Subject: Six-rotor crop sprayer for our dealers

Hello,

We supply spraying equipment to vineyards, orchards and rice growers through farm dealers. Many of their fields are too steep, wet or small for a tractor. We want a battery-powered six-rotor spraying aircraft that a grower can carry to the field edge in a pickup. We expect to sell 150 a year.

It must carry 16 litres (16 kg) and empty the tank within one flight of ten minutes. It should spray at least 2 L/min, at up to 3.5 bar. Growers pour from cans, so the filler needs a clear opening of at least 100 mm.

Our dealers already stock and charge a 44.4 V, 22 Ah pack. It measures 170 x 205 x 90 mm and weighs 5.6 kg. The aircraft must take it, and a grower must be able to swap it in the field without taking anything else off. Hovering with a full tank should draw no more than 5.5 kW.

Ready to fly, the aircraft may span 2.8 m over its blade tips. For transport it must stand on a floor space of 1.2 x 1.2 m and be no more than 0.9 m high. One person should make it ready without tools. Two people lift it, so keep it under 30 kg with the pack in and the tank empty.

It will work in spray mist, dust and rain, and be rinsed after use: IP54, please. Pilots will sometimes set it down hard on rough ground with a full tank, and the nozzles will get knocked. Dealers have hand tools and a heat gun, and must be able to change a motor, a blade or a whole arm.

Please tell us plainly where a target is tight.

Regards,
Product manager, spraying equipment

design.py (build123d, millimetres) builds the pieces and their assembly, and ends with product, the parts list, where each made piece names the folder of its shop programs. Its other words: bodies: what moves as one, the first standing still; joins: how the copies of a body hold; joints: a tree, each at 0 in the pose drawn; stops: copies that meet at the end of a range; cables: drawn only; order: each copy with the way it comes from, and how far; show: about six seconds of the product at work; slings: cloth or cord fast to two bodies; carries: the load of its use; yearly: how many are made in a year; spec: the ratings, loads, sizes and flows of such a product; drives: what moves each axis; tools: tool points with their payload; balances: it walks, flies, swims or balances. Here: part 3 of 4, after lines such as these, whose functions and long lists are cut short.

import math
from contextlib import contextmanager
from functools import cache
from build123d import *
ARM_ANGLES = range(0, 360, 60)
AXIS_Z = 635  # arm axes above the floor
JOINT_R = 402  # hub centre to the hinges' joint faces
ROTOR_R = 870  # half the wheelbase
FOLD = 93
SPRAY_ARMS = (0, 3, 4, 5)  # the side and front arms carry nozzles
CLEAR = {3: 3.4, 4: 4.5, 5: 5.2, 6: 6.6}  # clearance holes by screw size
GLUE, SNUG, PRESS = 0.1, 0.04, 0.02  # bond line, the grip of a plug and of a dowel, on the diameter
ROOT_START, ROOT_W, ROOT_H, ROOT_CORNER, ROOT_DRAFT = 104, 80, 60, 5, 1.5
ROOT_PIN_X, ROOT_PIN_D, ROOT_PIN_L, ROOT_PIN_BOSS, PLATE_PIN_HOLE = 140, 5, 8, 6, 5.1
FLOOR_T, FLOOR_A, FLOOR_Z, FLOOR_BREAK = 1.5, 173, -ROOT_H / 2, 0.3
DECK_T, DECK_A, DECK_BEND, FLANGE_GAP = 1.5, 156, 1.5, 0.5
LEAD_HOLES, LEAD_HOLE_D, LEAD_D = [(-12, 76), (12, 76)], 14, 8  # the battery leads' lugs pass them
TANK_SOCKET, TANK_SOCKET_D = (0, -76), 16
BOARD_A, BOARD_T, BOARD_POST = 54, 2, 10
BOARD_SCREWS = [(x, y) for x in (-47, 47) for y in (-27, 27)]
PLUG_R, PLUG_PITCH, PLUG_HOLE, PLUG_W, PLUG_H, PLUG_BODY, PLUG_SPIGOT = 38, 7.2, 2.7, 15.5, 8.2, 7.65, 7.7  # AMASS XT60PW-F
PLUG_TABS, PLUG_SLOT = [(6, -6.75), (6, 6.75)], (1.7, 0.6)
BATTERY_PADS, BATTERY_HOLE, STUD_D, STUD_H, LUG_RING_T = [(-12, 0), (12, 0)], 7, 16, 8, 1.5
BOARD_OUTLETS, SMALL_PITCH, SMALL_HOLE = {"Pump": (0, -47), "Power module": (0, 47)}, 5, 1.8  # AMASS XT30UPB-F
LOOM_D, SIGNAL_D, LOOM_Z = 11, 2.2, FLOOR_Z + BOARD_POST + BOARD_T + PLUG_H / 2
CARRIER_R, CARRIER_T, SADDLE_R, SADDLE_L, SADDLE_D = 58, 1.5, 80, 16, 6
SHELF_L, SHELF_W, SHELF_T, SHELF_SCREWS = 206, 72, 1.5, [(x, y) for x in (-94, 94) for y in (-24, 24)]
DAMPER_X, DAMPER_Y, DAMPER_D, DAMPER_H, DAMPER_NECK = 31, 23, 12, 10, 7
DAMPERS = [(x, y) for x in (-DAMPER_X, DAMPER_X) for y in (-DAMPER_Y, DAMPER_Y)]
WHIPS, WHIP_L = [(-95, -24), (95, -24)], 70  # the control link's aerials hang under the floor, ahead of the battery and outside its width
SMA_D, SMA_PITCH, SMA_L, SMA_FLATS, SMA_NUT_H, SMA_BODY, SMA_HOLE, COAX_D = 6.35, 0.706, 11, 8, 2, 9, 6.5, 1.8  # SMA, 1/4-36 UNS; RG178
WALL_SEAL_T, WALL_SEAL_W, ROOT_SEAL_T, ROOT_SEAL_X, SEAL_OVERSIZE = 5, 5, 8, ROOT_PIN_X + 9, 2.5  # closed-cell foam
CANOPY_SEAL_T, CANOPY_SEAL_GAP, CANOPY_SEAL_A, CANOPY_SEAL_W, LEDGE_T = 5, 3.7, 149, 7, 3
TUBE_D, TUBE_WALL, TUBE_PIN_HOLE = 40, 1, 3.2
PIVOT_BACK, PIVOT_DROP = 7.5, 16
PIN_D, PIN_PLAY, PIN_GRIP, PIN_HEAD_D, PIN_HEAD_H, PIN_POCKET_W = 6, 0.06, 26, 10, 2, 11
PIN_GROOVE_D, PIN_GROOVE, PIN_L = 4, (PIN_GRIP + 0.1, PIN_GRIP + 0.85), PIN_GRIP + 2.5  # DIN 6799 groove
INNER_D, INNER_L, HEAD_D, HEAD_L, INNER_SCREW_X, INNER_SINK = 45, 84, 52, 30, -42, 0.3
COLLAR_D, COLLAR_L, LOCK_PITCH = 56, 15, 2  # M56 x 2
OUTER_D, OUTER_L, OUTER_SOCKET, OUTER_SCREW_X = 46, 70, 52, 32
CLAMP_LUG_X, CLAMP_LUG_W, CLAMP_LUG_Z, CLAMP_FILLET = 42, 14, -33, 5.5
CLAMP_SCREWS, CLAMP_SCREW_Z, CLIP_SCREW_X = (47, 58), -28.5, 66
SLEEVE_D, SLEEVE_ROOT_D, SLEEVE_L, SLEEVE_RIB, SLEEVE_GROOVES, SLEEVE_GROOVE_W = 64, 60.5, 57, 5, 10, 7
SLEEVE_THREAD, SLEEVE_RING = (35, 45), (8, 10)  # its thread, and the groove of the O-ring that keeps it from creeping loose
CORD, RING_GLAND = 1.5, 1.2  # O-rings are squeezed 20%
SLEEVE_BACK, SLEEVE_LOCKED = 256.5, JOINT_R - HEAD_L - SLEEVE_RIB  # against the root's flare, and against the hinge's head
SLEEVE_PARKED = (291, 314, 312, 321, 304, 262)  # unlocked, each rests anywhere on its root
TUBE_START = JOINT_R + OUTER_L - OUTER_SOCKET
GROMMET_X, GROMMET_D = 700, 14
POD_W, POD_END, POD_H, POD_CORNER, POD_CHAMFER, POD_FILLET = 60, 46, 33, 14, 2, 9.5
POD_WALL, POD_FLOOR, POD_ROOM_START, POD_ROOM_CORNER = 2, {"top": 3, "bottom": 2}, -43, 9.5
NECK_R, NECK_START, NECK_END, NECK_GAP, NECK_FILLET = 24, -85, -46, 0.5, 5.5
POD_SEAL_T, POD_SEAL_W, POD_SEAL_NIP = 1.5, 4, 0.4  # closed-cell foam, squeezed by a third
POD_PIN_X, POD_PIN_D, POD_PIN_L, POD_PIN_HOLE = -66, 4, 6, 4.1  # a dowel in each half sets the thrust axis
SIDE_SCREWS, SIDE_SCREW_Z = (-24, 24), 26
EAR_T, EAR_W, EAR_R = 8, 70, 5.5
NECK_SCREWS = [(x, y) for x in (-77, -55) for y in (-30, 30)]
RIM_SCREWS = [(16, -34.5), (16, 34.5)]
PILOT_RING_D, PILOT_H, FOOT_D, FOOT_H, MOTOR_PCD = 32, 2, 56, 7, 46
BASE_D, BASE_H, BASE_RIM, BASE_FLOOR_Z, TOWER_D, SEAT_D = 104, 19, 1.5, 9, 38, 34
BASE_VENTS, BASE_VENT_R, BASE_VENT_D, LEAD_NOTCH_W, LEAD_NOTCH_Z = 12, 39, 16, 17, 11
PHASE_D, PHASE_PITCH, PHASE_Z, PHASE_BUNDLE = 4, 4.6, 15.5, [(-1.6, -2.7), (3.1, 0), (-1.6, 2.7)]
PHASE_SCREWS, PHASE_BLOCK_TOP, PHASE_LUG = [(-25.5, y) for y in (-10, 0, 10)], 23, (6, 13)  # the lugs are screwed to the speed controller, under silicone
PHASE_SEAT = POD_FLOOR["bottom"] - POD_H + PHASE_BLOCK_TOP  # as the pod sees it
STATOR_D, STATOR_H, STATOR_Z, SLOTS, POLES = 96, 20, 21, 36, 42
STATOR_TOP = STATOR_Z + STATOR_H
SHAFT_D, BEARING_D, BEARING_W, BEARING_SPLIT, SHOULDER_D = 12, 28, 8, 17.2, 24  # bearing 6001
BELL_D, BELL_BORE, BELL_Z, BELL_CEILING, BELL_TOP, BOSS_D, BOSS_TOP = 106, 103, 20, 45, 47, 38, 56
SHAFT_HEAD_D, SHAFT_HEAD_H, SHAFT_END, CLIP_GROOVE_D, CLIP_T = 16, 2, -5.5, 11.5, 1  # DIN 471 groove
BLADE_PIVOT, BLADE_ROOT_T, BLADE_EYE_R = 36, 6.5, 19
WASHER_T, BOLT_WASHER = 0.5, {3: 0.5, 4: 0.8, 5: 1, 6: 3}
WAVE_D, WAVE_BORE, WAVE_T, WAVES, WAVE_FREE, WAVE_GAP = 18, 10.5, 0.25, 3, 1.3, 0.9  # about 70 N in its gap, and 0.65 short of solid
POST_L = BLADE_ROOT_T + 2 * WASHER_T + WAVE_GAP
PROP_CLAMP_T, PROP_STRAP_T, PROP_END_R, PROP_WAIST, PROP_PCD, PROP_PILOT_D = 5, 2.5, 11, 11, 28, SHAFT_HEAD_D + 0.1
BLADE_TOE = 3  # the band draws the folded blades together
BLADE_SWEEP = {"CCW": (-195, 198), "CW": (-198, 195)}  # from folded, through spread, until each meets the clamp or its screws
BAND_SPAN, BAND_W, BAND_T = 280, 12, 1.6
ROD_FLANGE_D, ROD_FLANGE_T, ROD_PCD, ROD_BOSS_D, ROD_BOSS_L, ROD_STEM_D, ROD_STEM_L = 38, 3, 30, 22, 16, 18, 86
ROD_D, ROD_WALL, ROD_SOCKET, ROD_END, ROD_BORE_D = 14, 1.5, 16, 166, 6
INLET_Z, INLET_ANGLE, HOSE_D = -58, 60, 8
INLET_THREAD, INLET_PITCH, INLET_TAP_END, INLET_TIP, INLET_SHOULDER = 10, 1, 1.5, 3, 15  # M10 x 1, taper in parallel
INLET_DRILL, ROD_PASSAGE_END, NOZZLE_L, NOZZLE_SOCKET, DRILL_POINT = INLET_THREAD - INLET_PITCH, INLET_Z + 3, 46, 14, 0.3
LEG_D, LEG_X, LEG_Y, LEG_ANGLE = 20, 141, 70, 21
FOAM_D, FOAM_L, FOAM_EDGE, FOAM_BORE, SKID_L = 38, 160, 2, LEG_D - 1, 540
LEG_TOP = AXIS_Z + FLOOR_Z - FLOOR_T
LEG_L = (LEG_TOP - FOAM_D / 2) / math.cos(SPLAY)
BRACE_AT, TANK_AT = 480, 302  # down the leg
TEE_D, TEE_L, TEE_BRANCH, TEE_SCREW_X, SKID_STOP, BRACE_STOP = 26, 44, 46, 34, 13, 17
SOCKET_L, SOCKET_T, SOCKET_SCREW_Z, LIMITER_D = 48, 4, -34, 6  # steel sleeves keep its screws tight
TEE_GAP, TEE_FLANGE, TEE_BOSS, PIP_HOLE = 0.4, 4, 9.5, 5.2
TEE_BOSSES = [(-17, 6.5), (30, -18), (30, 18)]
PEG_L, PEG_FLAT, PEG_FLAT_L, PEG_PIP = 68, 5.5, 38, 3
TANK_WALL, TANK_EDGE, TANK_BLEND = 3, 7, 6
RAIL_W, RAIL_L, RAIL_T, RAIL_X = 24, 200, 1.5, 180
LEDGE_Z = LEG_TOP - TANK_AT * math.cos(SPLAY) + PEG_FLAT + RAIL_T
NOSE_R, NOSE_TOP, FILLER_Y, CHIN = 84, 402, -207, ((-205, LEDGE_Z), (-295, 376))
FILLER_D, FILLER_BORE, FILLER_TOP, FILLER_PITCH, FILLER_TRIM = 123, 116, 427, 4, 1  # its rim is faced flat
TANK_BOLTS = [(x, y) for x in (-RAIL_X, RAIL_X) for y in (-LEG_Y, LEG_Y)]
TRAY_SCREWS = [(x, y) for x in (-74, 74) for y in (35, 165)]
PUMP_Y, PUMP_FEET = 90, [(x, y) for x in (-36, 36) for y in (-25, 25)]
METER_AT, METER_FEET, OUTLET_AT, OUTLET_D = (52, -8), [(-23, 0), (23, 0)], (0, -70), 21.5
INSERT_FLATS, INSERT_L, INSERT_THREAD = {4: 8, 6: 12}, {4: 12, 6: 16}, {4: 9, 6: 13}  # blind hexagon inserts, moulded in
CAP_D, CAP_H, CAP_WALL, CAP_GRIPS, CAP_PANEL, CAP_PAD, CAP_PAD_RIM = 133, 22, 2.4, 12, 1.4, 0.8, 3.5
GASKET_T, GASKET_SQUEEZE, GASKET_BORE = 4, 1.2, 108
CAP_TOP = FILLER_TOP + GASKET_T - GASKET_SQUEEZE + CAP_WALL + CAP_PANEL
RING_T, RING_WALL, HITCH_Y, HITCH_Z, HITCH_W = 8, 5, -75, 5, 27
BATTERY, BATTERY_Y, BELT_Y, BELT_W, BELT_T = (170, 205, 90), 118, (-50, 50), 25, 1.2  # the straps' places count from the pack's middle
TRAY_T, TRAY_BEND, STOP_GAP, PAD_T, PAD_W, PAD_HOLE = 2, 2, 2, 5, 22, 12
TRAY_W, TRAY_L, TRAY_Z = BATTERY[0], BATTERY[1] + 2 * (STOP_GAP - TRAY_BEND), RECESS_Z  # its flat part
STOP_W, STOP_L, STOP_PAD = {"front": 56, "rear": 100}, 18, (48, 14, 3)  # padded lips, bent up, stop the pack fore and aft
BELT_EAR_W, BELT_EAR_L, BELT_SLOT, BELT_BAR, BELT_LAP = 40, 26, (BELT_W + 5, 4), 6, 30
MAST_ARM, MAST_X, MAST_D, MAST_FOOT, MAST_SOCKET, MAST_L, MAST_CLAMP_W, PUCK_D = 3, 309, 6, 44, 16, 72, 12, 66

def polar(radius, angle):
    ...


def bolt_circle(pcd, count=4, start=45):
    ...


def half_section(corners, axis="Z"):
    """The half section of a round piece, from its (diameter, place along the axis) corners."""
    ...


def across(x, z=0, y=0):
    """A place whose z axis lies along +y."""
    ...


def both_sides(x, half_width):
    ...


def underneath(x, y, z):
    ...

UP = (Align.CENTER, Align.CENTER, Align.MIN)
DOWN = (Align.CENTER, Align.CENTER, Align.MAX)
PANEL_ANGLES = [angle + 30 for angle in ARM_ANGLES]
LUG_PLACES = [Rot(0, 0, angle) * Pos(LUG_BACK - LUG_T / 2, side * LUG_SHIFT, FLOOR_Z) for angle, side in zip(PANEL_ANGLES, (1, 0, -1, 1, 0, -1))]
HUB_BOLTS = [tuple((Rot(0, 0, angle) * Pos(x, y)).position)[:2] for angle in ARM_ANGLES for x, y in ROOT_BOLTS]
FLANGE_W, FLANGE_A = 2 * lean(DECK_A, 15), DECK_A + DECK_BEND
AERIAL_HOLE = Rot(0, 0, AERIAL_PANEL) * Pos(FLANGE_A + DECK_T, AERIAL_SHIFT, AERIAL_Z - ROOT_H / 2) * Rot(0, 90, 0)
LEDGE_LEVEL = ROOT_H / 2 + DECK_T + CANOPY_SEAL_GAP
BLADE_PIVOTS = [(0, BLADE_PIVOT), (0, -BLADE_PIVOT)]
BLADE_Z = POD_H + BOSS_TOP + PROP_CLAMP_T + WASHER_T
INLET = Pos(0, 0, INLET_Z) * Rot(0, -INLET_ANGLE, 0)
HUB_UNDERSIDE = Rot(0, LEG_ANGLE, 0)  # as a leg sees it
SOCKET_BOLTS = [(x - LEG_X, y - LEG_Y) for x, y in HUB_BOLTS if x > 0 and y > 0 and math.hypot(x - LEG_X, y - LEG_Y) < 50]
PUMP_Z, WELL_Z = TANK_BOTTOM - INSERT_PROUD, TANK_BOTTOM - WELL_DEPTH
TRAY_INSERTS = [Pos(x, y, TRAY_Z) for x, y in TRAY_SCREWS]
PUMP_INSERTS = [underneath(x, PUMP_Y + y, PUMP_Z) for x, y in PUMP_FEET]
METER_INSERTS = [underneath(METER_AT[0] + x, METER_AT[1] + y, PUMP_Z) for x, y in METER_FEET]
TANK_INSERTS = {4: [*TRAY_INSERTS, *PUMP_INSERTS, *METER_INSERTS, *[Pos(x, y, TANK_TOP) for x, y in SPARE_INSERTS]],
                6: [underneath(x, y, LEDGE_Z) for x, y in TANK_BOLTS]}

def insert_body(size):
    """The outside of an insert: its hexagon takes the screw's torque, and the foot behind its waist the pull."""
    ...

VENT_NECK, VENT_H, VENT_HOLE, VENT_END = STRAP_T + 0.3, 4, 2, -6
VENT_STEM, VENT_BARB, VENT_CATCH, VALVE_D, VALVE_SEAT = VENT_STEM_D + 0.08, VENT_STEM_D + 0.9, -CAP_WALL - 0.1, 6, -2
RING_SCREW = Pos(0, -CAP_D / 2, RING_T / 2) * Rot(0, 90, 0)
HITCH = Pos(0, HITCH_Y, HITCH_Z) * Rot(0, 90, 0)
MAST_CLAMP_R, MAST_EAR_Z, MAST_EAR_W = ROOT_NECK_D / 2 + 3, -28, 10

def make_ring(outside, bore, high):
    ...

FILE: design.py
@cache
def make_tube_grommet():
    with BuildPart() as grommet:
        with Locations((0, 0, 15)):
            Cylinder(GROMMET_D / 2 + 2, 7.5, align=UP)
        fillet(grommet.edges().group_by(Axis.Z)[-1], 1.5)
        with Locations(Rot(0, 90, 0)):
            Cylinder(TUBE_D / 2, 40, mode=Mode.SUBTRACT)
        revolve(half_section([(0, 15), (GROMMET_D - 0.4, 15), (GROMMET_D + 1.4, 17.2), (GROMMET_D, 17.2), (GROMMET_D, 22), (0, 22)]), Axis.Z)
        with Locations(PHASE_BUNDLE):
            Hole(PHASE_D / 2)
    return grommet.part


@cache
def make_lead_grommet():
    """Slides into the notch in the motor base's rim, and keeps the phase leads off it and clear of the bell."""
    with BuildPart() as grommet:
        with Locations((BASE_RIM - BASE_D / 2, 0, BASE_FLOOR_Z + 0.5)):
            Box(6, LEAD_NOTCH_W + 3, BASE_H - BASE_FLOOR_Z - 0.5, align=UP)
        add(make_ring(BASE_D, BASE_D - 2 * BASE_RIM, BASE_H), mode=Mode.SUBTRACT)
        with Locations((BASE_RIM - BASE_D / 2, 0, LEAD_NOTCH_Z)):
            Box(6, LEAD_NOTCH_W + 0.4, BASE_H - LEAD_NOTCH_Z, align=UP)
        with Locations([Pos(-BASE_D / 2, PHASE_PITCH * k, PHASE_Z) * Rot(0, 90, 0) for k in (-1, 0, 1)]):
            Hole(PHASE_D / 2)
    return grommet.part


@cache
def make_duckbill():
    with BuildPart() as valve:
        revolve(half_section([(VENT_HOLE + 1, 0), (VALVE_D + 0.4, 0), (VALVE_D + 0.4, -4), (5, -4), (1.5, -10), (0, -10), (0, -9), (VENT_HOLE + 1, -4)]),
                Axis.Z)
    return valve.part


@cache
def make_plate_grommet(hole, plate, lead):
    """It seals on one lead, and is pushed in over its tapered lip."""
    with BuildPart() as grommet:
        revolve(half_section([(lead, 1.5), (hole + 3, 1.5), (hole + 3, 0), (hole, 0), (hole, -plate), (hole + 1.6, -plate), (hole - 1, -plate - 2),
                              (lead, -plate - 2)]), Axis.Z)
    return grommet.part


@cache
def make_battery_stud():
    with BuildPart() as stud:
        revolve(half_section([(0, -BOARD_T - 1), (BATTERY_HOLE - 0.2, -BOARD_T - 1), (BATTERY_HOLE - 0.2, 0), (STUD_D, 0), (STUD_D, STUD_H), (6, STUD_H),
                              (6, STUD_H + 10), (0, STUD_H + 10)]), Axis.Z)
    return stud.part


LUG_BARREL = (13, 27)


@cache
def make_ring_lug():
    with BuildPart() as lug:
        with BuildSketch():
            Circle(6)
            Rectangle(10, LUG_BARREL[0] + 2, align=(Align.CENTER, Align.MIN))
        extrude(amount=LUG_RING_T)
        Hole(3.2)
        with Locations(across(0, LEAD_D / 2 + 1, LUG_BARREL[0])):
            Cylinder(LEAD_D / 2 + 1, LUG_BARREL[1] - LUG_BARREL[0], align=UP)
    return lug.part


@cache
def make_phase_lug():
    with BuildPart() as lug:
        with BuildSketch():
            Circle(3.5)
            Rectangle(5, PHASE_LUG[0] + 1, align=(Align.CENTER, Align.MIN))
        extrude(amount=1)
        Hole(1.6)
        with Locations(across(0, PHASE_D / 2 + 0.5, PHASE_LUG[0])):
            Cylinder(PHASE_D / 2 + 0.5, PHASE_LUG[1] - PHASE_LUG[0], align=UP)
    return lug.part


SMALL_BODY, SMALL_NOSE = (10.2, 5.2, 5), (8.6, 3.8, 5.5)


@cache
def make_small_socket():
    """An upright XT30; its chamfered side is the minus pole."""
    with BuildPart() as socket:
        Box(*SMALL_BODY, align=UP)
        with Locations((0, 0, SMALL_BODY[2])):
            Box(*SMALL_NOSE, align=UP)
        chamfer(socket.edges().filter_by(Axis.Z).group_by(Axis.X)[1], 1.2)
        with GridLocations(SMALL_PITCH, 0, 2, 1):
            Cylinder(SMALL_HOLE / 2 - 0.1, BOARD_T + 0.5, align=DOWN)
    return socket.part


SMALL_PLUG_L = 11


@cache
def make_small_plug():
    with BuildPart() as plug:
        Box(*SMALL_BODY[:2], SMALL_PLUG_L, align=UP)
        with BuildSketch() as mouth:
            Rectangle(SMALL_NOSE[0] - SNUG, SMALL_NOSE[1] - SNUG)
            chamfer(mouth.vertices().group_by(Axis.X)[0], 1.2)
        extrude(amount=SMALL_NOSE[2], mode=Mode.SUBTRACT)
    return plug.part


PANEL_THREAD, PANEL_NUT_H, PANEL_NOSE, PANEL_PLUG_L = 9, 4, 12, 26


@cache
def make_tank_socket():
    """Its flange, with a seal of its own, lies under the floor."""
    with BuildPart() as socket:
        revolve(half_section([(0, PANEL_THREAD), (TANK_SOCKET_D, PANEL_THREAD), (TANK_SOCKET_D, 0), (21, 0), (21, -3), (14, -3), (14, -PANEL_NOSE),
                              (0, -PANEL_NOSE)]), Axis.Z)
    return socket.part


@cache
def make_tank_plug():
    with BuildPart() as plug:
        revolve(half_section([(0, -PANEL_NOSE), (14 - SNUG, -PANEL_NOSE), (14 - SNUG, -3), (19, -3), (19, -16), (15, -18), (11, -PANEL_PLUG_L),
                              (0, -PANEL_PLUG_L)]), Axis.Z)
    return plug.part


def xt60_section(width, high):
    """The keyed outline of an XT60, lying on its side; its chamfered side is the minus pole."""
    with BuildSketch(Plane.YZ) as section:
        Rectangle(width, high)
        chamfer(section.vertices().group_by(Axis.X)[0], high / 3.5)
    return section.sketch


@cache
def make_arm_socket():
    with BuildPart() as socket:
        with Locations((-1.5, 0, PLUG_H / 2)):
            add(extrude(xt60_section(PLUG_W, PLUG_H), 1.5 + PLUG_BODY, mode=Mode.PRIVATE))
            add(extrude(xt60_section(13.8, 6.4), 1.5 + PLUG_BODY + PLUG_SPIGOT, mode=Mode.PRIVATE))
        with GridLocations(0, PLUG_PITCH, 1, 2):
            Cylinder(PLUG_HOLE / 2 - 0.05, BOARD_T + 1, align=DOWN)
        with Locations([(x, y, 2) for x, y in PLUG_TABS]):
            Box(1, 0.4, BOARD_T + 3, align=DOWN)
    return socket.part


PLUG_L = 16


@cache
def make_arm_plug():
    with BuildPart() as plug:
        extrude(xt60_section(PLUG_W, PLUG_H), PLUG_L)
        extrude(xt60_section(13.8 - SNUG, 6.4 - SNUG), PLUG_SPIGOT, mode=Mode.SUBTRACT)
    return plug.part


@cache
def make_module(width, length, high):
    """A cased avionics unit with a row of sockets in each long side."""
    with BuildPart() as module:
        Box(width, length, high, align=UP)
        fillet(module.edges().filter_by(Axis.Z), 4)
        chamfer(module.edges().group_by(Axis.Z)[-1], 1)
        with Locations((0, 0, high / 2)), GridLocations(width, length / 5, 2, 4):
            Box(3, length / 6, 6, mode=Mode.SUBTRACT)
    return module.part

@cache
def make_damper():
    """A hollow ball; each end is pulled through a plate over its tapered head."""
    end = [(DAMPER_D - 2, 0), (DAMPER_NECK, 0), (DAMPER_NECK, -SHELF_T), (DAMPER_NECK + 1.6, -SHELF_T), (DAMPER_NECK - 1, -SHELF_T - 2), (4, -SHELF_T - 2), (4, 1)]
    with BuildPart() as damper:
        with BuildSketch(Plane.XZ):
            with BuildLine():
                low, high = ([(d / 2, z) for d, z in end], [(d / 2, DAMPER_H - z) for d, z in end])
                Polyline(*low)
                Polyline(*high)
                ThreePointArc(low[0], (DAMPER_D / 2, DAMPER_H / 2), high[0])
                ThreePointArc(low[-1], (DAMPER_D / 2 - 1.2, DAMPER_H / 2), high[-1])
            make_face()
        revolve(axis=Axis.Z)
    return damper.part


@cache
def make_whip_socket():
    """Its hexagon, with a seal of its own, lies on the floor, and its thread points down."""
    with BuildPart() as socket:
        with BuildSketch():
            RegularPolygon(SMA_FLATS / 2, 6, major_radius=False)
        extrude(amount=3)
        Cylinder(2, SMA_BODY, align=UP)
        Cylinder(SMA_D / 2, SMA_L, align=DOWN)
    return socket.part


WHIP_SCREWED = 5


@cache
def make_whip():
    """z = 0 where it bottoms on its socket."""
    with BuildPart() as whip:
        revolve(half_section([(0, 0), (SMA_D, 0), (SMA_D, WHIP_SCREWED), (10, WHIP_SCREWED), (10, -12), (8, -16), (6.5, -WHIP_L), (0, -WHIP_L)]), Axis.Z)
        fillet(whip.edges().filter_by(GeomType.CIRCLE).group_by(Axis.Z)[0], 2.5)
    return whip.part


GRUB_L = 3
ANTENNA_GRUB = across(0, -5, -MAST_D / 2 - GRUB_L) * Rot(180, 0, 0)


@cache
def make_grub_screw():
    with BuildPart() as screw:
        revolve(half_section([(0, -GRUB_L), (2.3, -GRUB_L), (3, 0.35 - GRUB_L), (3, 0), (0, 0)]), Axis.Z)
        with BuildSketch():
            RegularPolygon(0.75, 6, major_radius=False)
        extrude(amount=-1.2, mode=Mode.SUBTRACT)
    return screw.part


@cache
def make_antenna():
    with BuildPart() as puck:
        revolve(half_section([(0, 0), (MAST_D + 0.2, 0), (MAST_D + 0.2, -10), (11, -10), (13, 0), (PUCK_D - 6, 2), (PUCK_D, 6), (PUCK_D, 11), (50, 16),
                              (48, 16), (48, 15.2), (46, 15.2), (46, 16.3), (0, 17)]), Axis.Z)
        fillet(puck.edges().filter_by(GeomType.CIRCLE).group_by(SortBy.RADIUS)[-1], 3)
        with Locations((11, 8, 2)):
            Cylinder(3.5, 10, align=DOWN)
        with Locations(ANTENNA_GRUB):
            Cylinder(1.5, 2 * GRUB_L + 2, mode=Mode.SUBTRACT)
    return puck.part


@cache
def make_tie(first, second, apart):
    """A cable tie drawn tight round two round things."""
    rise = math.degrees(math.acos((first - second) / 2 / apart))
    a, b = polar(first / 2, rise), polar(second / 2, rise)
    with BuildPart() as tie:
        with BuildSketch():
            with BuildLine():
                ThreePointArc(a, (-first / 2, 0), (a[0], -a[1]))
                Line((a[0], -a[1]), (apart + b[0], -b[1]))
                ThreePointArc((apart + b[0], -b[1]), (apart + second / 2, 0), (apart + b[0], b[1]))
                Line((apart + b[0], b[1]), a)
            inside = make_face()
            offset(amount=1)
            with Locations((-first / 2 - 2, 0)):
                Rectangle(3.6, 4)
            add(inside, mode=Mode.SUBTRACT)
        extrude(amount=3)
    return tie.part


CLIP_EYE, CLIP_W, CLIP_TAB = (-2.9, -40), 8, 1.2


@cache
def make_hose_clip():
    with BuildPart() as clip:
        with BuildSketch(Plane.YZ):
            with Locations(CLIP_EYE):
                Circle(5.5)
            with Locations((-CLAMP_LUG_W / 2, CLIP_EYE[1])):
                Rectangle(CLIP_TAB, 14.2, align=(Align.MAX, Align.MIN))
            with Locations(CLIP_EYE):
                Circle(HOSE_D / 2 + 0.2, mode=Mode.SUBTRACT)
        extrude(amount=CLIP_W / 2, both=True)
        with Locations(across(0, CLAMP_SCREW_Z)):
            Hole(1.6)
    return clip.part


FITTING_D, RING_BORE, INLET_L, TEE_HALF, TEE_DROP, TEE_NUB_D, TEE_NUB_L = 14, 10, 54, 20, 24, 7, 14
TEE_PORTS = [(Rot(90, 0, 0), TEE_HALF), (Rot(-90, 0, 0), TEE_HALF), (Rot(180, 0, 0), TEE_DROP)]


@cache
def make_release_ring():
    with BuildPart() as ring:
        revolve(half_section([(HOSE_D + 0.2, -4), (RING_BORE + SNUG, -4), (RING_BORE + SNUG, 0), (FITTING_D, 0), (FITTING_D, 2), (12, 2), (12, 3),
                              (FITTING_D + 1, 3), (FITTING_D + 1, 5), (HOSE_D + 0.2, 5)]), Axis.Z)
    return ring.part


@cache
def make_inlet_fitting():
    with BuildPart() as fitting:
        revolve(half_section([(4, INLET_TIP), (INLET_THREAD, INLET_TIP), (INLET_THREAD, INLET_SHOULDER), (FITTING_D - 1, INLET_SHOULDER),
                              (FITTING_D - 1, 34), (11, 36), (11, 40), (FITTING_D, 42), (FITTING_D, INLET_L),
                              (RING_BORE, INLET_L), (RING_BORE, INLET_L - 4), (4, INLET_L - 4)]), Axis.Z)
    return fitting.part


@cache
def make_hose_tee():
    """Its run lies along y, its branch points down, and its mounting boss outward."""
    with BuildPart() as fitting:
        Box(FITTING_D - 2, 14, FITTING_D - 2)
        with BuildSketch(Plane.YZ):
            Circle(TEE_NUB_D / 2)
        extrude(amount=TEE_NUB_L)
        with Locations(Plane.YZ.offset(TEE_NUB_L)):
            Hole(CLEAR[3] / 2, TEE_NUB_L - FITTING_D / 2)
        for way, reach in TEE_PORTS:
            with Locations(way):
                Cylinder(5, reach, align=UP)
            with Locations(way * Pos(0, 0, reach)):
                Cylinder(FITTING_D / 2, 12, align=DOWN)
        for way, reach in TEE_PORTS:
            with Locations(way * Pos(0, 0, reach)):
                CounterBoreHole(3 if reach == TEE_HALF else 2.5, RING_BORE / 2, 4, reach)
    return fitting.part


NOZZLE_SLIT, NOZZLE_RING = 5, 2.5  # the slit starts above the O-ring
NOZZLE_SCREW = across(14, (NOZZLE_SLIT + NOZZLE_SOCKET) / 2, 5)


@cache
def make_nozzle():
    """Nozzle body with its clamp collar and its anti-drip valve; z = 0 at the rod's end."""
    with BuildPart() as nozzle:
        revolve(half_section([(ROD_D, NOZZLE_SOCKET), (21, NOZZLE_SOCKET), (21, -4), (17, -6), (17, NOZZLE_SOCKET - NOZZLE_L),
                              (ROD_D, NOZZLE_SOCKET - NOZZLE_L)]), Axis.Z)
        Cylinder(ROD_D / 2, NOZZLE_L - NOZZLE_SOCKET, align=DOWN)
        with Locations((0, 0, NOZZLE_RING)):
            Cylinder(ROD_D / 2 + RING_GLAND, 2, mode=Mode.SUBTRACT)
        with Locations((13.5, 0, NOZZLE_SLIT)):
            Box(9, 10, NOZZLE_SOCKET - NOZZLE_SLIT, align=UP)
        with Locations((0, 0, NOZZLE_SLIT)):
            Box(20, 1, NOZZLE_SOCKET, align=(Align.MIN, Align.CENTER, Align.MIN), mode=Mode.SUBTRACT)
        with Locations(NOZZLE_SCREW):
            Cylinder(CLEAR[3] / 2, 5, align=DOWN, mode=Mode.SUBTRACT)
            Cylinder(1.5, 10, align=DOWN, mode=Mode.SUBTRACT)
        with Locations(Pos(0, 0, -17) * Rot(0, 90, 0)):
            Cylinder(7, 16, align=UP)
            with Locations((0, 0, 14)):
                Cylinder(11.5, 16, align=UP)
                with PolarLocations(11.5, 8):
                    Box(2, 2, 16, align=UP)
        Hole(3, NOZZLE_L)
    return nozzle.part


@cache
def make_nozzle_cap():
    with BuildPart() as cap:
        revolve(half_section([(17, 4), (24, 4), (24, -10), (20, -14), (12, -14), (10, -19), (2, -19), (2, 0), (17, 0)]), Axis.Z)
        with Locations((0, 0, -3)), PolarLocations(13, 2):
            Box(5, 3, 12)
    return cap.part


@cache
def make_insert(size):
    with BuildPart() as insert:
        add(insert_body(size))
        Hole(size / 2, INSERT_THREAD[size])
    return insert.part


PUMP_AXIS, PUMP_PORT_X, PUMP_PORT_Y, PUMP_FOOT_T = -30, 52, -62, 3
PUMP_OUTLETS = (-44, -60)


@cache
def make_pump():
    """Diaphragm pump under its foot plate: motor behind, head in front, one inlet and a twin outlet."""
    with BuildPart() as pump:
        Box(88, 66, PUMP_FOOT_T, align=DOWN)
        fillet(pump.edges().filter_by(Axis.Z), 6)
        with Locations((0, 8, 0)):
            Box(30, 46, 12, align=DOWN)
        with Locations(across(0, PUMP_AXIS, -16)):
            Cylinder(25, 62, align=UP)
        with BuildSketch(Plane.XZ.offset(16)):
            with Locations((0, PUMP_AXIS)):
                RectangleRounded(52, 52, 9)
        extrude(amount=40)
        with Locations(Pos(-4, -44, PUMP_AXIS) * Rot(0, 90, 0)):
            Cylinder(6, 120)
        with Locations(across(PUMP_PORT_X, PUMP_AXIS, PUMP_PORT_Y)):
            Cylinder(9, 27, align=UP)
        with Locations([across(x, PUMP_AXIS, PUMP_PORT_Y) for x in PUMP_OUTLETS]):
            Cylinder(7, 26, align=UP)
        with Locations(across(0, PUMP_AXIS, -34)):
            Cylinder(3.03, 81, align=UP, mode=Mode.SUBTRACT)
            with Locations((0, 0, 4)):
                Cylinder(11, 10, align=UP, mode=Mode.SUBTRACT)
            with Locations((0, 0, 29.9)):
                Cylinder(14.5, 36.2, align=UP, mode=Mode.SUBTRACT)
        with BuildSketch(), Locations(PUMP_FEET):
            SlotOverall(CLEAR[4] + 1.5, CLEAR[4])
        extrude(amount=-PUMP_FOOT_T, mode=Mode.SUBTRACT)
    return pump.part


@cache
def make_pump_rotor():
    """Shaft, magnet and the eccentric that works the diaphragm."""
    with BuildPart() as rotor:
        with Locations((0, 0, 0.5)):
            Cylinder(3, 79, align=UP)
        with Locations((1.5, 0, 5)):
            Cylinder(8, 8, align=UP)
        with Locations((0, 0, 30)):
            Cylinder(14, 36, align=UP)
    return rotor.part


@cache
def make_flow_meter():
    with BuildPart() as meter:
        with BuildSketch():
            SlotCenterToCenter(2 * METER_FEET[1][0], 12)
        extrude(amount=-PUMP_FOOT_T)
        Cylinder(17, 10 - PUMP_AXIS, align=DOWN)
        with Locations(across(0, PUMP_AXIS)):
            Cylinder(7, 52)
        with Locations(METER_FEET):
            Hole(CLEAR[4] / 2)
    return meter.part


OUTLET_THREAD, OUTLET_PITCH, OUTLET_STUD, OUTLET_NUT_H = 21, 1.81, 14, 7  # G 1/2
SEAL_T, SEAL_GAP, OUTLET_PORT = 2, 1.7, -21


@cache
def make_outlet():
    """Bulkhead elbow in the well; its strainer stands inside the tank, and its cap drains it."""
    with BuildPart() as outlet:
        revolve(half_section([(0, 40), (18, 40), (18, OUTLET_STUD), (OUTLET_THREAD, OUTLET_STUD), (OUTLET_THREAD, -SEAL_GAP), (36, -SEAL_GAP), (36, -10),
                              (18, -12), (18, OUTLET_PORT - 9), (0, OUTLET_PORT - 9)]), Axis.Z)
        with BuildSketch(Plane.XY.offset(OUTLET_PORT - 9)):
            RegularPolygon(11, 6, major_radius=False)
        extrude(amount=-8)
        with Locations(Pos(0, 0, OUTLET_PORT) * Rot(0, 90, 0)):
            Cylinder(8, 16, align=UP)
            Cylinder(4.5, 16, align=UP, mode=Mode.SUBTRACT)
        with Locations((0, 0, 38)):
            Cylinder(6, 43 - OUTLET_PORT, align=DOWN, mode=Mode.SUBTRACT)
        with Locations([(0, 0, z) for z in range(OUTLET_STUD + 2, 38, 3)]), PolarLocations(8, 4):
            Box(8, 7, 1.5, mode=Mode.SUBTRACT)
    return outlet.part


@cache
def make_back_nut(flats, d, high):
    with BuildPart() as nut:
        with BuildSketch():
            RegularPolygon(flats / 2, 6, major_radius=False)
        extrude(amount=high)
        Hole(d / 2)
    return nut.part


BATTERY_SOCKET, POLE_PITCH, SOCKET_MOUTH = (0, BATTERY[1] / 2 - 18, BATTERY[2]), 18, (33, 13)


@cache
def make_battery():
    with BuildPart() as battery:
        Box(*BATTERY, align=UP)
        fillet(battery.edges(), 5)
        with Locations(BATTERY_SOCKET):
            Box(*SOCKET_MOUTH, 10, align=DOWN, mode=Mode.SUBTRACT)
    return battery.part


@cache
def make_battery_plug():
    with BuildPart() as plug:
        Box(*(size + SNUG for size in SOCKET_MOUTH), 10, align=DOWN)
        Box(37, 17, 20, align=UP)
        chamfer(plug.edges().filter_by(Axis.Z).group_by(Axis.X)[-1], 3)
        with GridLocations(POLE_PITCH, 0, 2, 1):
            Hole(4.05)
    return plug.part


@cache
def make_battery_strap():
    """Over the pack; each end goes out through an ear's slot, up round its bar, and is pressed back on itself."""
    top, side, ear_top = TRAY_T + PAD_T + BATTERY[2], BATTERY[0] / 2, TRAY_T + TRAY_BEND + BELT_EAR_L
    with BuildPart() as strap:
        with BuildSketch(Plane.XZ):
            with Locations((0, top + BELT_T)):
                RectangleRounded(2 * (side + BELT_T), 2 * top, 5 + BELT_T, align=(Align.CENTER, Align.MAX))
            with Locations((0, top)):
                RectangleRounded(2 * side, 2 * top, 5, align=(Align.CENTER, Align.MAX), mode=Mode.SUBTRACT)
            with Locations((0, ear_top - BELT_BAR)):
                Rectangle(2 * TRAY_W, 2 * top, align=(Align.CENTER, Align.MAX), mode=Mode.SUBTRACT)
            for way in (1, -1):
                with Locations((way * (side + 1.5 * BELT_T), ear_top)):
                    Rectangle(BELT_T, BELT_LAP, align=(Align.CENTER, Align.MIN))
                with Locations((way * (TRAY_W / 2 + TRAY_BEND + TRAY_T / 2), ear_top - BELT_BAR / 2)):
                    RectangleRounded(TRAY_T + 2 * BELT_T, BELT_BAR + 2 * BELT_T, BELT_T)
                    Rectangle(TRAY_T, BELT_BAR, mode=Mode.SUBTRACT)
        extrude(amount=BELT_W / 2, both=True)
    return strap.part


# ======================================================================== Putting it together
# Glued tubes take epoxy; lugs and ledge take solvent cement; foam seals are self-adhesive.
# Stator, magnets, the bearings' outer rings and the hinges on their spigots take retaining compound for 175 C, which a heat gun lets go.
PLACES, BODIES, JOINS, JOINTS, DRIVES, STOPS, CABLES = {}, {"frame": []}, [], [], [], [], []
ORDER = []
BENCH = [ORDER]  # the list of steps that is being filled
X, Y, Z = Vector(1, 0, 0), Vector(0, 1, 0), Vector(0, 0, 1)


def spot(place, *point):
    return [round(v, 3) for v in (place * Pos(*point)).position]


def heading(place, way):
    return [round(v, 5) for v in ((place * Pos(way)).position - place.position).normalized()]


def fit(name, place, way=Z, travel=30, body="frame", to=(), how="glue", together=False, **step):
    """Adds a copy: where it sits, the way it comes from (as it sees it), its body, and what it is joined to."""
    PLACES.setdefault(name, []).append(place)
    copy = f"{name}-{len(PLACES[name])}"
    BODIES.setdefault(body, []).append(copy)
    JOINS.extend([copy, other, how] for other in ([to] if isinstance(to, str) else to))
    if together:
        BENCH[-1][-1]["put"].append(copy)
    else:
        BENCH[-1].append({"put": [copy], **({} if "in_place" in step or "path" in step else {"from": heading(place, way), "travel": travel}), **step})
    return copy


@contextmanager
def built_aside(group, place, way, travel, **step):
    BENCH.append([])
    yield
    ORDER.append({"group": group, "steps": BENCH.pop()})
    BENCH[-1].append({"put": ["@" + group], **(step or {"from": heading(place, way), "travel": travel})})


def joint(name, kind, on, moves, place, axis=Z, **more):
    JOINTS.append({"name": name, "type": kind, "on": on, "moves": moves, "at": spot(place, 0, 0, 0), "axis": heading(place, axis), **more})


def cable(d, finish, *legs):
    """Each leg is a body, a place, and (point, direction) pairs as that place sees them."""
    CABLES.append({"d": d, "finish": finish, "through": [[body, spot(place, *point), heading(place, Vector(way))] for body, place, *run in legs
                                                         for point, way in run]})


WORLD, FLIP, UPRIGHT = Pos(0, 0, 0), Rot(180, 0, 0), Plane.YZ.location
HUB = Pos(0, 0, AXIS_Z)
PIVOT = Pos(JOINT_R - PIVOT_BACK, 0, -PIVOT_DROP)
ROOTS = [HUB * Rot(0, 0, angle) for angle in ARM_ANGLES]
ARMS = [root * PIVOT * Rot(0, FOLD, 0) * PIVOT.inverse() for root in ROOTS]
PODS = [arm * Pos(ROTOR_R, 0, 0) for arm in ARMS]
SIDES = [Rot(0, 0, turn) * Pos(LEG_X, 0, LEG_TOP) * Rot(0, -LEG_ANGLE, 0) for turn in (0, 180)]
LEGS = [side * Pos(0, y, 0) for side in SIDES for y in (LEG_Y, -LEG_Y)]  # right rear, right front, left front, left rear
NOZZLE_FOOT = PODS[0] * Pos(0, 0, -POD_H)
BOARD = HUB * Pos(0, 0, FLOOR_Z + BOARD_POST)
DECK = HUB * Pos(0, 0, ROOT_H / 2)
DECK_TOP = DECK * Pos(0, 0, DECK_T)
SHELF_TOP = DECK_TOP * Pos(0, 0, SHELF_T)
PUMP, METER, OUTLET = Pos(0, PUMP_Y, PUMP_Z), Pos(*METER_AT, PUMP_Z), Pos(*OUTLET_AT, WELL_Z)
TRAY = Pos(0, BATTERY_Y, TRAY_Z)
PACK = Pos(0, BATTERY_Y, TRAY_Z + TRAY_T + PAD_T)
CAP, NECK = Pos(0, FILLER_Y, CAP_TOP), Pos(0, FILLER_Y, NOSE_TOP)
MAST = ROOTS[MAST_ARM] * Pos(MAST_X, 0, 0)
ANTENNA = MAST * Pos(0, 0, MAST_FOOT + MAST_L)
CONTROLLER, MODULE, RECEIVER = (48, 73, 17), (38, 53, 15), (36, 52, 14)
MODULE_X, MAST_TIES = 68, (MAST_FOOT + 10, MAST_FOOT + 24)
TEE_OFFSET = TEE_D / 2 + 0.6 + FITTING_D / 2
HOSE_SIDES, TIE_OFFSET = [LEGS[1] * Rot(0, 0, -25), LEGS[2] * Rot(0, 0, 25)], (LEG_D + HOSE_D) / 2
HOSE_TEES = [side * Pos(TEE_OFFSET, 0, -22) for side in HOSE_SIDES]
HOSE_TIES, LEAD_TIE = [side * Pos(0, 0, -190) for side in HOSE_SIDES], LEGS[2] * Pos(0, 0, -150) * Rot(0, 0, -90)


def build_hub():
    floor = HUB * Pos(0, 0, FLOOR_Z - FLOOR_T)
    hub = fit("Hub", floor, travel=80)
    for x, y in LEAD_HOLES:
        fit("Floor grommet", HUB * Pos(x, y, FLOOR_Z), to=hub, how="snap")
    fit("Tank socket", floor * Pos(*TANK_SOCKET), -Z, 15)
    fit("Socket nut", HUB * Pos(*TANK_SOCKET, FLOOR_Z), travel=12)
    for x, y in WHIPS:
        fit("Aerial socket", HUB * Pos(x, y, FLOOR_Z), travel=15)
        fit("Aerial nut", floor * underneath(x, y, 0), travel=12)
    roots = []
    for k, root in enumerate(ROOTS):
        with built_aside(f"root {k + 1}", root, Z, 70):
            roots.append(fit("Arm root", root))
            for face in (root, root * FLIP):
                fit("Root dowel", face * Pos(ROOT_PIN_X, 0, ROOT_H / 2 - ROOT_PIN_BOSS), travel=10, to=roots[k], how="press")
            fit("Root seal", root * Pos(ROOT_SEAL_X, 0, 0) * UPRIGHT, -Z, 60, to=roots[k], how="press")
    flanges = []
    for k, leg in enumerate(LEGS):
        seats = [leg * HUB_UNDERSIDE * Pos(x, y * (-1) ** k, -SOCKET_T) for x, y in SOCKET_BOLTS]
        with built_aside(f"leg socket {k + 1}", leg, -Z, 30):
            fit("Leg socket " + "AB"[k % 2], leg)
            for seat in seats:
                fit("Limiter", seat, -Z, 6)
        for seat in seats:
            fit("Root washer", seat * FLIP, travel=5)
            fit("Socket bolt", seat * FLIP * Pos(0, 0, BOLT_WASHER[4]), travel=18)
        flanges += [spot(seat, 0, 0, 0)[:2] for seat in seats]
    for x, y in HUB_BOLTS:
        if all(math.dist((x, y), hole) > 1 for hole in flanges):
            fit("Root screw", underneath(x, y, LEG_TOP), travel=14)
    fit("Board carrier", HUB * Pos(0, 0, FLOOR_Z), travel=70)
    with built_aside("deck", DECK, Z, 70):
        deck = fit("Deck", DECK)
        for x, y in SHELF_SCREWS:
            fit("Clinch nut", DECK * underneath(x, y, 0), travel=5, to=deck, how="crimp")
        for angle in PANEL_ANGLES:
            fit("Wall seal", HUB * Rot(0, 0, angle) * Pos(FLANGE_A - WALL_SEAL_T, 0, 0) * UPRIGHT, -Y, 70, to=deck)
        fit("Aerial grommet", DECK * AERIAL_HOLE, travel=8, to=deck, how="snap")
    for x, y in HUB_BOLTS:
        fit("Root screw", DECK_TOP * Pos(x, y, 0), travel=14)
    with built_aside("distribution board", BOARD, Z, 70):
        board = fit("Distribution board", BOARD)
        for angle in ARM_ANGLES:
            fit("Arm socket", BOARD * Rot(0, 0, angle) * Pos(PLUG_R, 0, BOARD_T), to=board, how="solder")
        for name, places in (("Battery stud", BATTERY_PADS), ("Small socket", BOARD_OUTLETS.values())):
            for x, y in places:
                fit(name, BOARD * Pos(x, y, BOARD_T), to=board, how="solder")
    for x, y in BOARD_SCREWS:
        fit("Board screw", floor * underneath(x, y, 0), travel=24)
        fit("Small nut", BOARD * Pos(x, y, BOARD_T), travel=10)
    clamp = fit("Mast clamp", MAST, X, 70, to=roots[MAST_ARM], how="clamp")
    fit("Mast screw", MAST * across(0, MAST_EAR_Z, MAST_EAR_W / 2))
    fit("Small nut", MAST * across(0, MAST_EAR_Z, -MAST_EAR_W / 2) * FLIP, travel=10)
    mast = fit("Mast", MAST * Pos(0, 0, MAST_FOOT - MAST_SOCKET), to=clamp)
    fit("Satellite antenna", ANTENNA)
    fit("Antenna screw", ANTENNA * ANTENNA_GRUB, travel=6)
    for z in MAST_TIES:
        fit("Mast tie", MAST * Pos(0, 0, z) * Rot(0, 0, 36), to=mast, how="tie", in_place="tied")
    for root, name, parked, k in zip(ROOTS, roots, SLEEVE_PARKED, range(1, 7)):
        with built_aside(f"sleeve {k}", root, X, 110):
            sleeve = fit("Lock sleeve", root * Pos(parked, 0, 0), body=f"sleeve {k}")
            ring = fit("Sleeve O-ring", root * Pos(parked + sum(SLEEVE_RING) / 2, 0, 0) * Rot(0, 90, 0), Z, SLEEVE_L, body=f"sleeve {k}", to=sleeve, how="snap")
        fit("Inner hinge", root * Pos(JOINT_R, 0, 0), X, 70, to=name)
        forward = [round(v * (SLEEVE_LOCKED - parked), 3) for v in heading(root, X)]
        for side in both_sides(JOINT_R + INNER_SCREW_X, INNER_D / 2 - INNER_SINK):
            fit("Inner hinge screw", root * side, travel=12, aside={sleeve: forward, ring: forward})


def leg_tee(leg, down):
    return leg * Pos(0, 0, -down) * HUB_UNDERSIDE * Rot(0, 0, 180)


def bolt_through(place, reach=TEE_D / 2 + 1):
    fit("Gear bolt", place * Pos(0, 0, reach), travel=40)
    fit("Small nut", place * FLIP * Pos(0, 0, reach), travel=14)


def build_gear():
    legs = [fit("Leg", leg, -Z, 60, to=f"Leg socket {'AB'[k % 2]}-{k // 2 + 1}") for k, leg in enumerate(LEGS)]
    for k, leg in enumerate(LEGS):
        bolt_through(leg * across(0, SOCKET_SCREW_Z) * Rot(180 * (k % 2), 0, 0), TEE_D / 2 + 0.42)

    def half(k, down, letter, *tubes):
        return fit("Leg tee " + letter, leg_tee(LEGS[k], down), Y if letter == "A" else -Y, 20, to=[legs[k], *tubes], how="clamp")

    def close_tee(k, down, tube):
        half(k, down, "B", tube)
        for x, z in TEE_BOSSES:
            fit("Leg tee screw", leg_tee(LEGS[k], down) * across(x, z, TEE_FLANGE))

    def start_tee(k, down, name, place):
        first = half(k, down, "A")
        tube = fit(name, place, -Y, 25, to=first, how="clamp")
        close_tee(k, down, tube)
        return tube
    # the tees whose screws face inward go on first, while the driver still passes the other legs
    braces = [start_tee(k, BRACE_AT, "Cross brace", leg_tee(LEGS[k], BRACE_AT) * Pos(BRACE_STOP, 0, 0) * Rot(0, 90, 0)) for k in (0, 2)]
    for k, brace in zip((3, 1), braces):
        half(k, BRACE_AT, "A", brace)
        close_tee(k, BRACE_AT, brace)
    for k in (0, 2, 3, 1):
        start_tee(k, TANK_AT, "Tank peg", leg_tee(LEGS[k], TANK_AT) * Pos(BRACE_STOP, 0, 0))
    for s, side in enumerate(SIDES):
        place = side * Pos(0, -SKID_L / 2, -LEG_L) * Rot(-90, 0, 0)
        tees = [LEGS[k] * Location(Plane((0, 0, -LEG_L), x_dir=Z, z_dir=Y)) for k in (2 * s, 2 * s + 1)]
        with built_aside(f"skid {s + 1}", side, -Z, 45):
            skid = fit("Skid", place)
            for tee, way in zip(tees, (Z, -Z)):
                fit("Skid tee", tee, way, SKID_L / 2, to=skid)
                bolt_through(tee * across(0))
            for end in (Pos(0, 0, SKID_L - FOAM_L + 3), Pos(0, 0, FOAM_L - 3) * FLIP):
                fit("Foam sleeve", place * end, Z, FOAM_L + 5, to=skid, how="press")
        for tee in tees:
            bolt_through(tee * across(TEE_SCREW_X))
    for place, socket in zip(HOSE_TEES, ("Leg socket B-1", "Leg socket A-2")):
        with built_aside(f"hose tee at {socket}", place, X, 30):
            tee = fit("Hose tee", place)
            for way, reach in TEE_PORTS:
                fit("Release ring", place * way * Pos(0, 0, reach), travel=8, to=tee, how="press")
        fit("Leg tie", place * Pos(-TEE_OFFSET, 0, -20), to=[tee, socket], how="tie", in_place="tied")
    for place, k in zip([*HOSE_TIES, LEAD_TIE], (1, 2, 2)):
        fit("Hose tie", place, to=legs[k], how="tie", in_place="tied")


def build_tank():
    for x in (-RAIL_X, RAIL_X):
        fit("Tank rail", Pos(x, 0, LEDGE_Z - RAIL_T), Z, 10)
    with built_aside("tank", WORLD, -Y, 0, path=[[0, 0, 3], [0, -480, 0]]):
        tank = fit("Tank", WORLD)
        for size in (4, 6):  # it leaves its mould with them; polyethylene doesn't bond, so waist and hexagon alone lock them in
            for place in TANK_INSERTS[size]:
                fit(f"Tank insert M{size}", place, together=True)
        fit("Outlet seal", OUTLET * Pos(0, 0, -(SEAL_T + SEAL_GAP) / 2), -Z, 10)
        fit("Outlet", OUTLET, -Z, 50)
        fit("Outlet nut", OUTLET * Pos(0, 0, TANK_WALL), path=[[0, 0, 135], [0, FILLER_Y - OUTLET_AT[1], 0], [0, 0, 100]])
        fit("Pump", PUMP, -Z)
        fit("Pump rotor", PUMP * across(0, PUMP_AXIS, -34), body="pump rotor", together=True)
        fit("Flow meter", METER, -Z)
        for place in PUMP_INSERTS + METER_INSERTS:
            fit("Pump screw", place * Pos(0, 0, PUMP_FOOT_T), travel=16)
        tray = fit("Battery tray", TRAY)
        for place in TRAY_INSERTS:
            fit("Tray washer", place * Pos(0, 0, TRAY_T), travel=8)
            fit("Tray screw", place * Pos(0, 0, TRAY_T + BOLT_WASHER[4]), travel=16)
        for x in sorted({x for x, _ in TRAY_SCREWS}):
            fit("Battery pad", TRAY * Pos(x, 0, TRAY_T), to=tray)
        for turn in (0, 180):
            fit("Stop pad", TRAY * Rot(0, 0, turn) * Pos(0, TRAY_L / 2 + TRAY_BEND, TRAY_T + PAD_T + STOP_PAD[1] / 2) * Rot(90, 0, 0), travel=10, to=tray)
        fit("Neck ring", NECK, to=tank, how="clamp")
        fit("Ring screw", NECK * RING_SCREW * Pos(0, 0, HITCH_W / 2 - 3))
    for x, y in TANK_BOLTS:
        seat = underneath(x, y, LEDGE_Z - RAIL_T - 2 * PEG_FLAT)
        fit("Tank washer", seat, travel=8)
        fit("Tank bolt", seat * Pos(0, 0, BOLT_WASHER[6]))
    with built_aside("cap", CAP, Z, 25):
        cap = fit("Filler cap", CAP, body="cap")
        fit("Cap gasket", CAP * Pos(0, 0, -CAP_WALL - CAP_PANEL - GASKET_T), -Z, body="cap", to=cap, how="press")
        fit("Cap strap", CAP, travel=35)
        vent = fit("Vent", CAP, travel=12, body="cap", to=cap, how="snap")
        fit("Vent valve", CAP * Pos(0, 0, VALVE_SEAT), -Z, 8, body="cap", to=vent, how="press")
    fit("Hitch screw", NECK * HITCH * Pos(0, 0, HITCH_W / 2), travel=40)
    fit("Small nut", NECK * HITCH * FLIP * Pos(0, 0, HITCH_W / 2), travel=12)
    # The cap's and the neck's moulded threads are drawn plain, at their major diameter
    joint("cap", "screw", "frame", "cap", CAP, pitch=FILLER_PITCH, range=[0, 1620], comes_out=True)
    joint("pump", "hinge", "frame", "pump rotor", PUMP * across(0, PUMP_AXIS))
    DRIVES.append({"joint": "pump", "by": ["Pump-1", "Pump rotor-1"], "rated": 0.19, "peak": 0.4, "speed": 18000, "brake": False})


def build_motor(k):
    pod, arm, rotor = PODS[k], f"arm {k + 1}", f"rotor {k + 1}"
    motor = pod * Pos(0, 0, POD_H)
    with built_aside(f"bell {k + 1}", motor, Z, 60):
        bell = fit("Motor bell", motor, body=rotor)
        magnets = fit("Magnet ring", motor * Pos(0, 0, STATOR_Z), -Z, body=rotor, to=bell)
        shaft = fit("Motor shaft", motor, Z, 65, body=rotor, to=bell, how="press")
    bell_step = BENCH[-1].pop()
    base = fit("Motor base", motor, body=arm)
    for z, way in ((-PILOT_H, -Z), (STATOR_TOP - BEARING_W, Z)):
        fit("Bearing outer ring", motor * Pos(0, 0, z), way, 15, body=arm, to=base, how="press")  # into the warmed base, wet with retaining compound
        fit("Bearing inner ring", motor * Pos(0, 0, z), body=rotor, to=shaft, how="press", together=True)
        if z < 0:
            fit("Bearing spacer", motor * Pos(0, 0, z + BEARING_W), travel=40, body=rotor)
    fit("Lead grommet", motor, travel=12, body=arm, to=base, how="press")
    stator = fit("Stator", motor * Pos(0, 0, STATOR_Z), body=arm, to=base)
    fit("Rotor spacer", motor * Pos(0, 0, STATOR_TOP), travel=10, body=rotor)  # picked, in steps of 0.05, to leave no end play
    BENCH[-1].append(bell_step)
    fit("Circlip", motor * Pos(0, 0, -PILOT_H - CLIP_T), -Z, 8, body=rotor, to=shaft, how="snap")
    joint(rotor, "hinge", arm, rotor, motor, after={f"band {k + 1}": BAND_TRAVEL, f"fold {k + 1}": -FOLD})
    DRIVES.append({"joint": rotor, "by": [stator, magnets], "rated": 3.75, "peak": 5.7, "speed": 26400, "brake": False})

def build_arm(k):
    root, place, pod, arm, n = ROOTS[k], ARMS[k], PODS[k], f"arm {k + 1}", k + 1
    hinge, sprays, dowel = place * Pos(JOINT_R, 0, 0), k in SPRAY_ARMS, Pos(POD_PIN_X, 0, NECK_R - POD_PIN_L)
    with built_aside(arm, place, X, 30):
        outer = fit("Outer hinge", hinge, body=arm)
        tube = fit("Arm tube", place * Pos(TUBE_START, 0, 0), X, 60, body=arm, to=outer, how="clamp")
        for x in CLAMP_SCREWS:
            fit("Clamp screw", hinge * across(x, CLAMP_SCREW_Z, -CLAMP_LUG_W / 2) * FLIP, travel=18, body=arm)
        if sprays:
            fit("Hose clip", hinge * Pos(CLIP_SCREW_X, 0, 0), -Y, 20, body=arm)
            tab = hinge * across(CLIP_SCREW_X, CLAMP_SCREW_Z, -CLAMP_LUG_W / 2 - CLIP_TAB) * FLIP
            fit("Clip washer", tab, travel=8, body=arm)
            fit("Clip screw", tab * Pos(0, 0, BOLT_WASHER[3]), travel=12, body=arm)
        for side in both_sides(OUTER_SCREW_X, OUTER_D / 2):
            fit("Tube screw", hinge * side, travel=10, body=arm)
        fit("Tube grommet", place * Pos(GROMMET_X, 0, 0), travel=12, body=arm, to=tube, how="snap")
        with built_aside(f"motor {n}", pod, Z, 40):
            build_motor(k)
            top = fit("Pod top", pod, -Z, 15, body=arm, to=tube, how="clamp")
            for x, y in bolt_circle(MOTOR_PCD):
                fit("Motor screw", pod * underneath(x, y, POD_H - POD_FLOOR["top"]), travel=15, body=arm)
            fit("Pod dowel", pod * dowel, -Z, 10, body=arm, to=top, how="press")
        with built_aside(f"controller {n}", pod, -Z, 40):
            bottom = fit("Pod bottom", pod * FLIP, body=arm, to=tube, how="clamp")
            fit("Pod dowel", pod * FLIP * dowel, -Z, 10, body=arm, to=bottom, how="press")
            fit("Speed controller", pod * Pos(0, 0, POD_FLOOR["bottom"] - POD_H), travel=35, body=arm)
            fit("Pod gasket", pod * Pos(0, 0, -POD_SEAL_T / 2), travel=10, body=arm, to=bottom)
            if sprays:
                build_nozzle(pod * Pos(0, 0, -POD_H), arm)
            for x, y in bolt_circle(ROD_PCD):
                fit("Rod screw" if sprays else "Controller screw", pod * underneath(x, y, -POD_H - ROD_FLANGE_T * sprays), travel=14, body=arm)
            for side in [side for x in SIDE_SCREWS for side in both_sides(x, POD_W / 2)]:
                fit("Side screw", pod * Pos(0, 0, -SIDE_SCREW_Z) * side, travel=10, body=arm)
            for x, y in PHASE_SCREWS:
                fit("Phase lug", pod * Pos(x, y, PHASE_SEAT) * Rot(0, 0, -90), travel=10, body=arm)
                fit("Phase screw", pod * Pos(x, y, PHASE_SEAT + 1), travel=12, body=arm)
        for x, y in NECK_SCREWS + RIM_SCREWS:
            fit("Pod screw", pod * underneath(x, y, -EAR_T), travel=20, body=arm)
    inner = f"Inner hinge-{n}"
    pin = root * PIVOT * across(0, 0, -PIN_GRIP / 2)
    shank = fit("Hinge pin", pin, -Z, 35)
    fit("Pin clip", pin * Pos(0, 0, PIN_GROOVE[0]), Y, 12, to=shank, how="snap")
    # A hand lifts the arm, and the sleeve then holds it; unlocked, it hangs on its lower stop
    # It is raised and lowered by hand. Folded, its weight keeps it on its stop; open, the sleeve holds it.
    joint(f"fold {n}", "hinge", "frame", arm, root * PIVOT, Y, range=[-FOLD, 0])
    STOPS.extend({"joint": f"fold {n}", "at": angle, "between": [outer, inner]} for angle in (-FOLD, 0))
    back = MAST_X + MAST_CLAMP_W / 2 if k == MAST_ARM else SLEEVE_BACK
    # The sleeve slides free as far as the collar; over its last five turns the thread ties slide to turn
    joint(f"lock {n}", "turn-slide", "frame", f"sleeve {n}", root * Pos(SLEEVE_PARKED[k], 0, 0), X,
          range={"slide": [back - SLEEVE_PARKED[k], SLEEVE_LOCKED - SLEEVE_PARKED[k]], "turn": [0, LOCK_TURN]}, after={f"fold {n}": -FOLD})


def build_nozzle(place, arm):
    foot = fit("Rod foot", place, -Z, 10, body=arm)
    rod = fit("Nozzle rod", place * Pos(0, 0, -ROD_END), -Z, 20, body=arm, to=foot)
    end = place * Pos(0, 0, -ROD_END)
    with built_aside(f"nozzle of {arm}", end, -Z, 20):
        nozzle = fit("Nozzle", end, body=arm, to=rod, how="clamp")
        fit("Nozzle cap", end * Pos(0, 0, NOZZLE_SOCKET - NOZZLE_L), body=arm, together=True)
        fit("Nozzle O-ring", end * Pos(0, 0, NOZZLE_RING), travel=NOZZLE_SOCKET, body=arm, to=nozzle, how="snap")
    fit("Nozzle screw", end * NOZZLE_SCREW, travel=12, body=arm)
    inlet = fit("Inlet fitting", place * INLET, travel=14, body=arm)
    fit("Release ring", place * INLET * Pos(0, 0, INLET_L), travel=8, body=arm, to=inlet, how="press")  # captive, with a short stroke


def build_propeller(k):
    n, hand, rotor = k + 1, ("CCW", "CW")[k % 2], f"rotor {k + 1}"
    clamp = PODS[k] * Pos(0, 0, POD_H + BOSS_TOP)
    strap = clamp * Pos(0, 0, PROP_CLAMP_T + POST_L)
    with built_aside(f"propeller {n}", clamp, Z, 20):
        fit("Propeller clamp", clamp, body=rotor)
        for (x, y), letter, sweep in [*zip(BLADE_PIVOTS, "ab", BLADE_SWEEP[hand])][::1 if hand == "CW" else -1]:  # the lower blade first
            pivot, body = PODS[k] * Pos(x, y, BLADE_Z), f"blade {n}{letter}"
            fit("Blade post", pivot * Pos(0, 0, -WASHER_T), travel=10, body=rotor)
            fit("Blade washer", pivot * Pos(0, 0, -WASHER_T), travel=15, body=rotor)
            with built_aside(body, pivot, Z, 30):
                bush = fit("Blade bush", pivot, body=body)
                blade = fit(f"Blade {hand}", pivot * Rot(0, 0, 180 + math.copysign(BLADE_TOE, y)), travel=10, body=body, to=bush, how="overmould")
            washer = fit("Blade washer", pivot * Pos(0, 0, BLADE_ROOT_T), travel=10, body=rotor)
            fit("Wave washer", pivot * Pos(0, 0, BLADE_ROOT_T + WASHER_T + WAVE_GAP / 2), travel=10, body=rotor)
            joint(body, "hinge", rotor, body, pivot, range=sorted((0, sweep)), holds_by=[washer, blade], after={f"band {n}": BAND_TRAVEL, f"fold {n}": -FOLD})
        fit("Propeller strap", strap, travel=10, body=rotor)
        for x, y in BLADE_PIVOTS:
            fit("Bolt washer", strap * Pos(x, y, PROP_STRAP_T), travel=10, body=rotor)
            fit("Blade bolt", strap * Pos(x, y, PROP_STRAP_T + BOLT_WASHER[5]), travel=28, body=rotor)
            fit("Blade nut", clamp * underneath(x, y, 0), travel=12, body=rotor)
    for x, y in bolt_circle(PROP_PCD):
        fit("Propeller screw", clamp * Pos(x, y, PROP_CLAMP_T), travel=18, body=rotor)
    band = PODS[k] * Pos(-BAND_SPAN, 0, 0)
    loop = fit(f"Rubber band {hand}", band, body=f"band {n}", in_place="tied")
    joint(f"band {n}", "slide", f"arm {n}", f"band {n}", band, -X, range=[0, BAND_TRAVEL], holds_by=[loop, f"Arm tube-{n}"])


def plug_in():
    # Plugs are held by their sprung contacts and pull out by hand
    board_top = BOARD * Pos(0, 0, BOARD_T)
    for k, root in enumerate(ROOTS):
        fit("Arm plug", root * Pos(PLUG_R + PLUG_BODY, 0, LOOM_Z), X, 10, to=f"Arm socket-{k + 1}", how="press")
        fit("Loom tie", root * Pos(SADDLE_R - 1.5, 0, LOOM_Z) * Rot(0, 90, 0), to="Board carrier-1", how="tie", in_place="tied")
    for k, (x, y) in enumerate(BOARD_OUTLETS.values()):
        fit("Small plug", board_top * Pos(x, y, SMALL_BODY[2]), travel=10, to=f"Small socket-{k + 1}", how="press")
    for x, y in BATTERY_PADS:
        fit("Ring lug", board_top * Pos(x, y, STUD_H), travel=15)
        fit("Stud nut", board_top * Pos(x, y, STUD_H + LUG_RING_T), travel=15)
    fit("Tank plug", Pos(*TANK_SOCKET, LEG_TOP), -Z, 15, to="Tank socket-1", how="press")
    with built_aside("avionics", DECK_TOP, Z, 30):
        shelf = fit("Avionics shelf", DECK_TOP)
        dampers = [fit("Damper ball", SHELF_TOP * Pos(x, y, 0), travel=6, to=shelf, how="snap") for x, y in DAMPERS]
        cradle = fit("Controller cradle", SHELF_TOP * Pos(0, 0, DAMPER_H), travel=6, to=dampers, how="snap")
        fit("Flight controller", SHELF_TOP * Pos(0, 0, DAMPER_H + SHELF_T), to=cradle)
        for name, x in (("Power module", MODULE_X), ("Receiver", -MODULE_X)):
            fit(name, SHELF_TOP * Pos(x, 0, 0), to=shelf)
    for x, y in SHELF_SCREWS:
        fit("Shelf screw", SHELF_TOP * Pos(x, y, 0), travel=10)
    for x, y in WHIPS:
        fit("Link aerial", HUB * Pos(x, y, FLOOR_Z - SMA_L), -Z, 10)


def close_up():
    battery = fit("Battery", PACK, path=[[0, 0, STOP_L], [0, 240, 0]])
    for y in BELT_Y:
        fit("Battery strap", TRAY * Pos(0, y, 0), to=[battery, "Battery tray-1"], how="tie", in_place="tied")
    fit("Battery plug", PACK * Pos(*BATTERY_SOCKET), travel=15, to=battery, how="press")  # held by its sprung poles, and pulled by hand
    with built_aside("canopy", HUB, Z, 100):
        canopy = fit("Canopy", HUB)
        ledge = fit("Canopy ledge", HUB * Pos(0, 0, LEDGE_LEVEL), -Z, 70, to=canopy)
        fit("Canopy seal", HUB * Pos(0, 0, LEDGE_LEVEL - CANOPY_SEAL_T), -Z, 70, to=ledge)
        for place in LUG_PLACES:
            fit("Canopy lug", HUB * place, -X, 10, to=canopy)
    for place in LUG_PLACES:
        fit("Canopy screw", HUB * place * underneath(0, 0, -FLOOR_T), travel=14)


LOCK_TURN = 360 * (SLEEVE_THREAD[1] - SLEEVE_THREAD[0]) // LOCK_PITCH
BAND_TRAVEL = ROTOR_R - BAND_SPAN - BAND_W - JOINT_R - OUTER_L
build_hub()
build_gear()
build_tank()
for number in range(6):
    build_arm(number)
plug_in()
for number in range(6):
    build_propeller(number)
close_up()
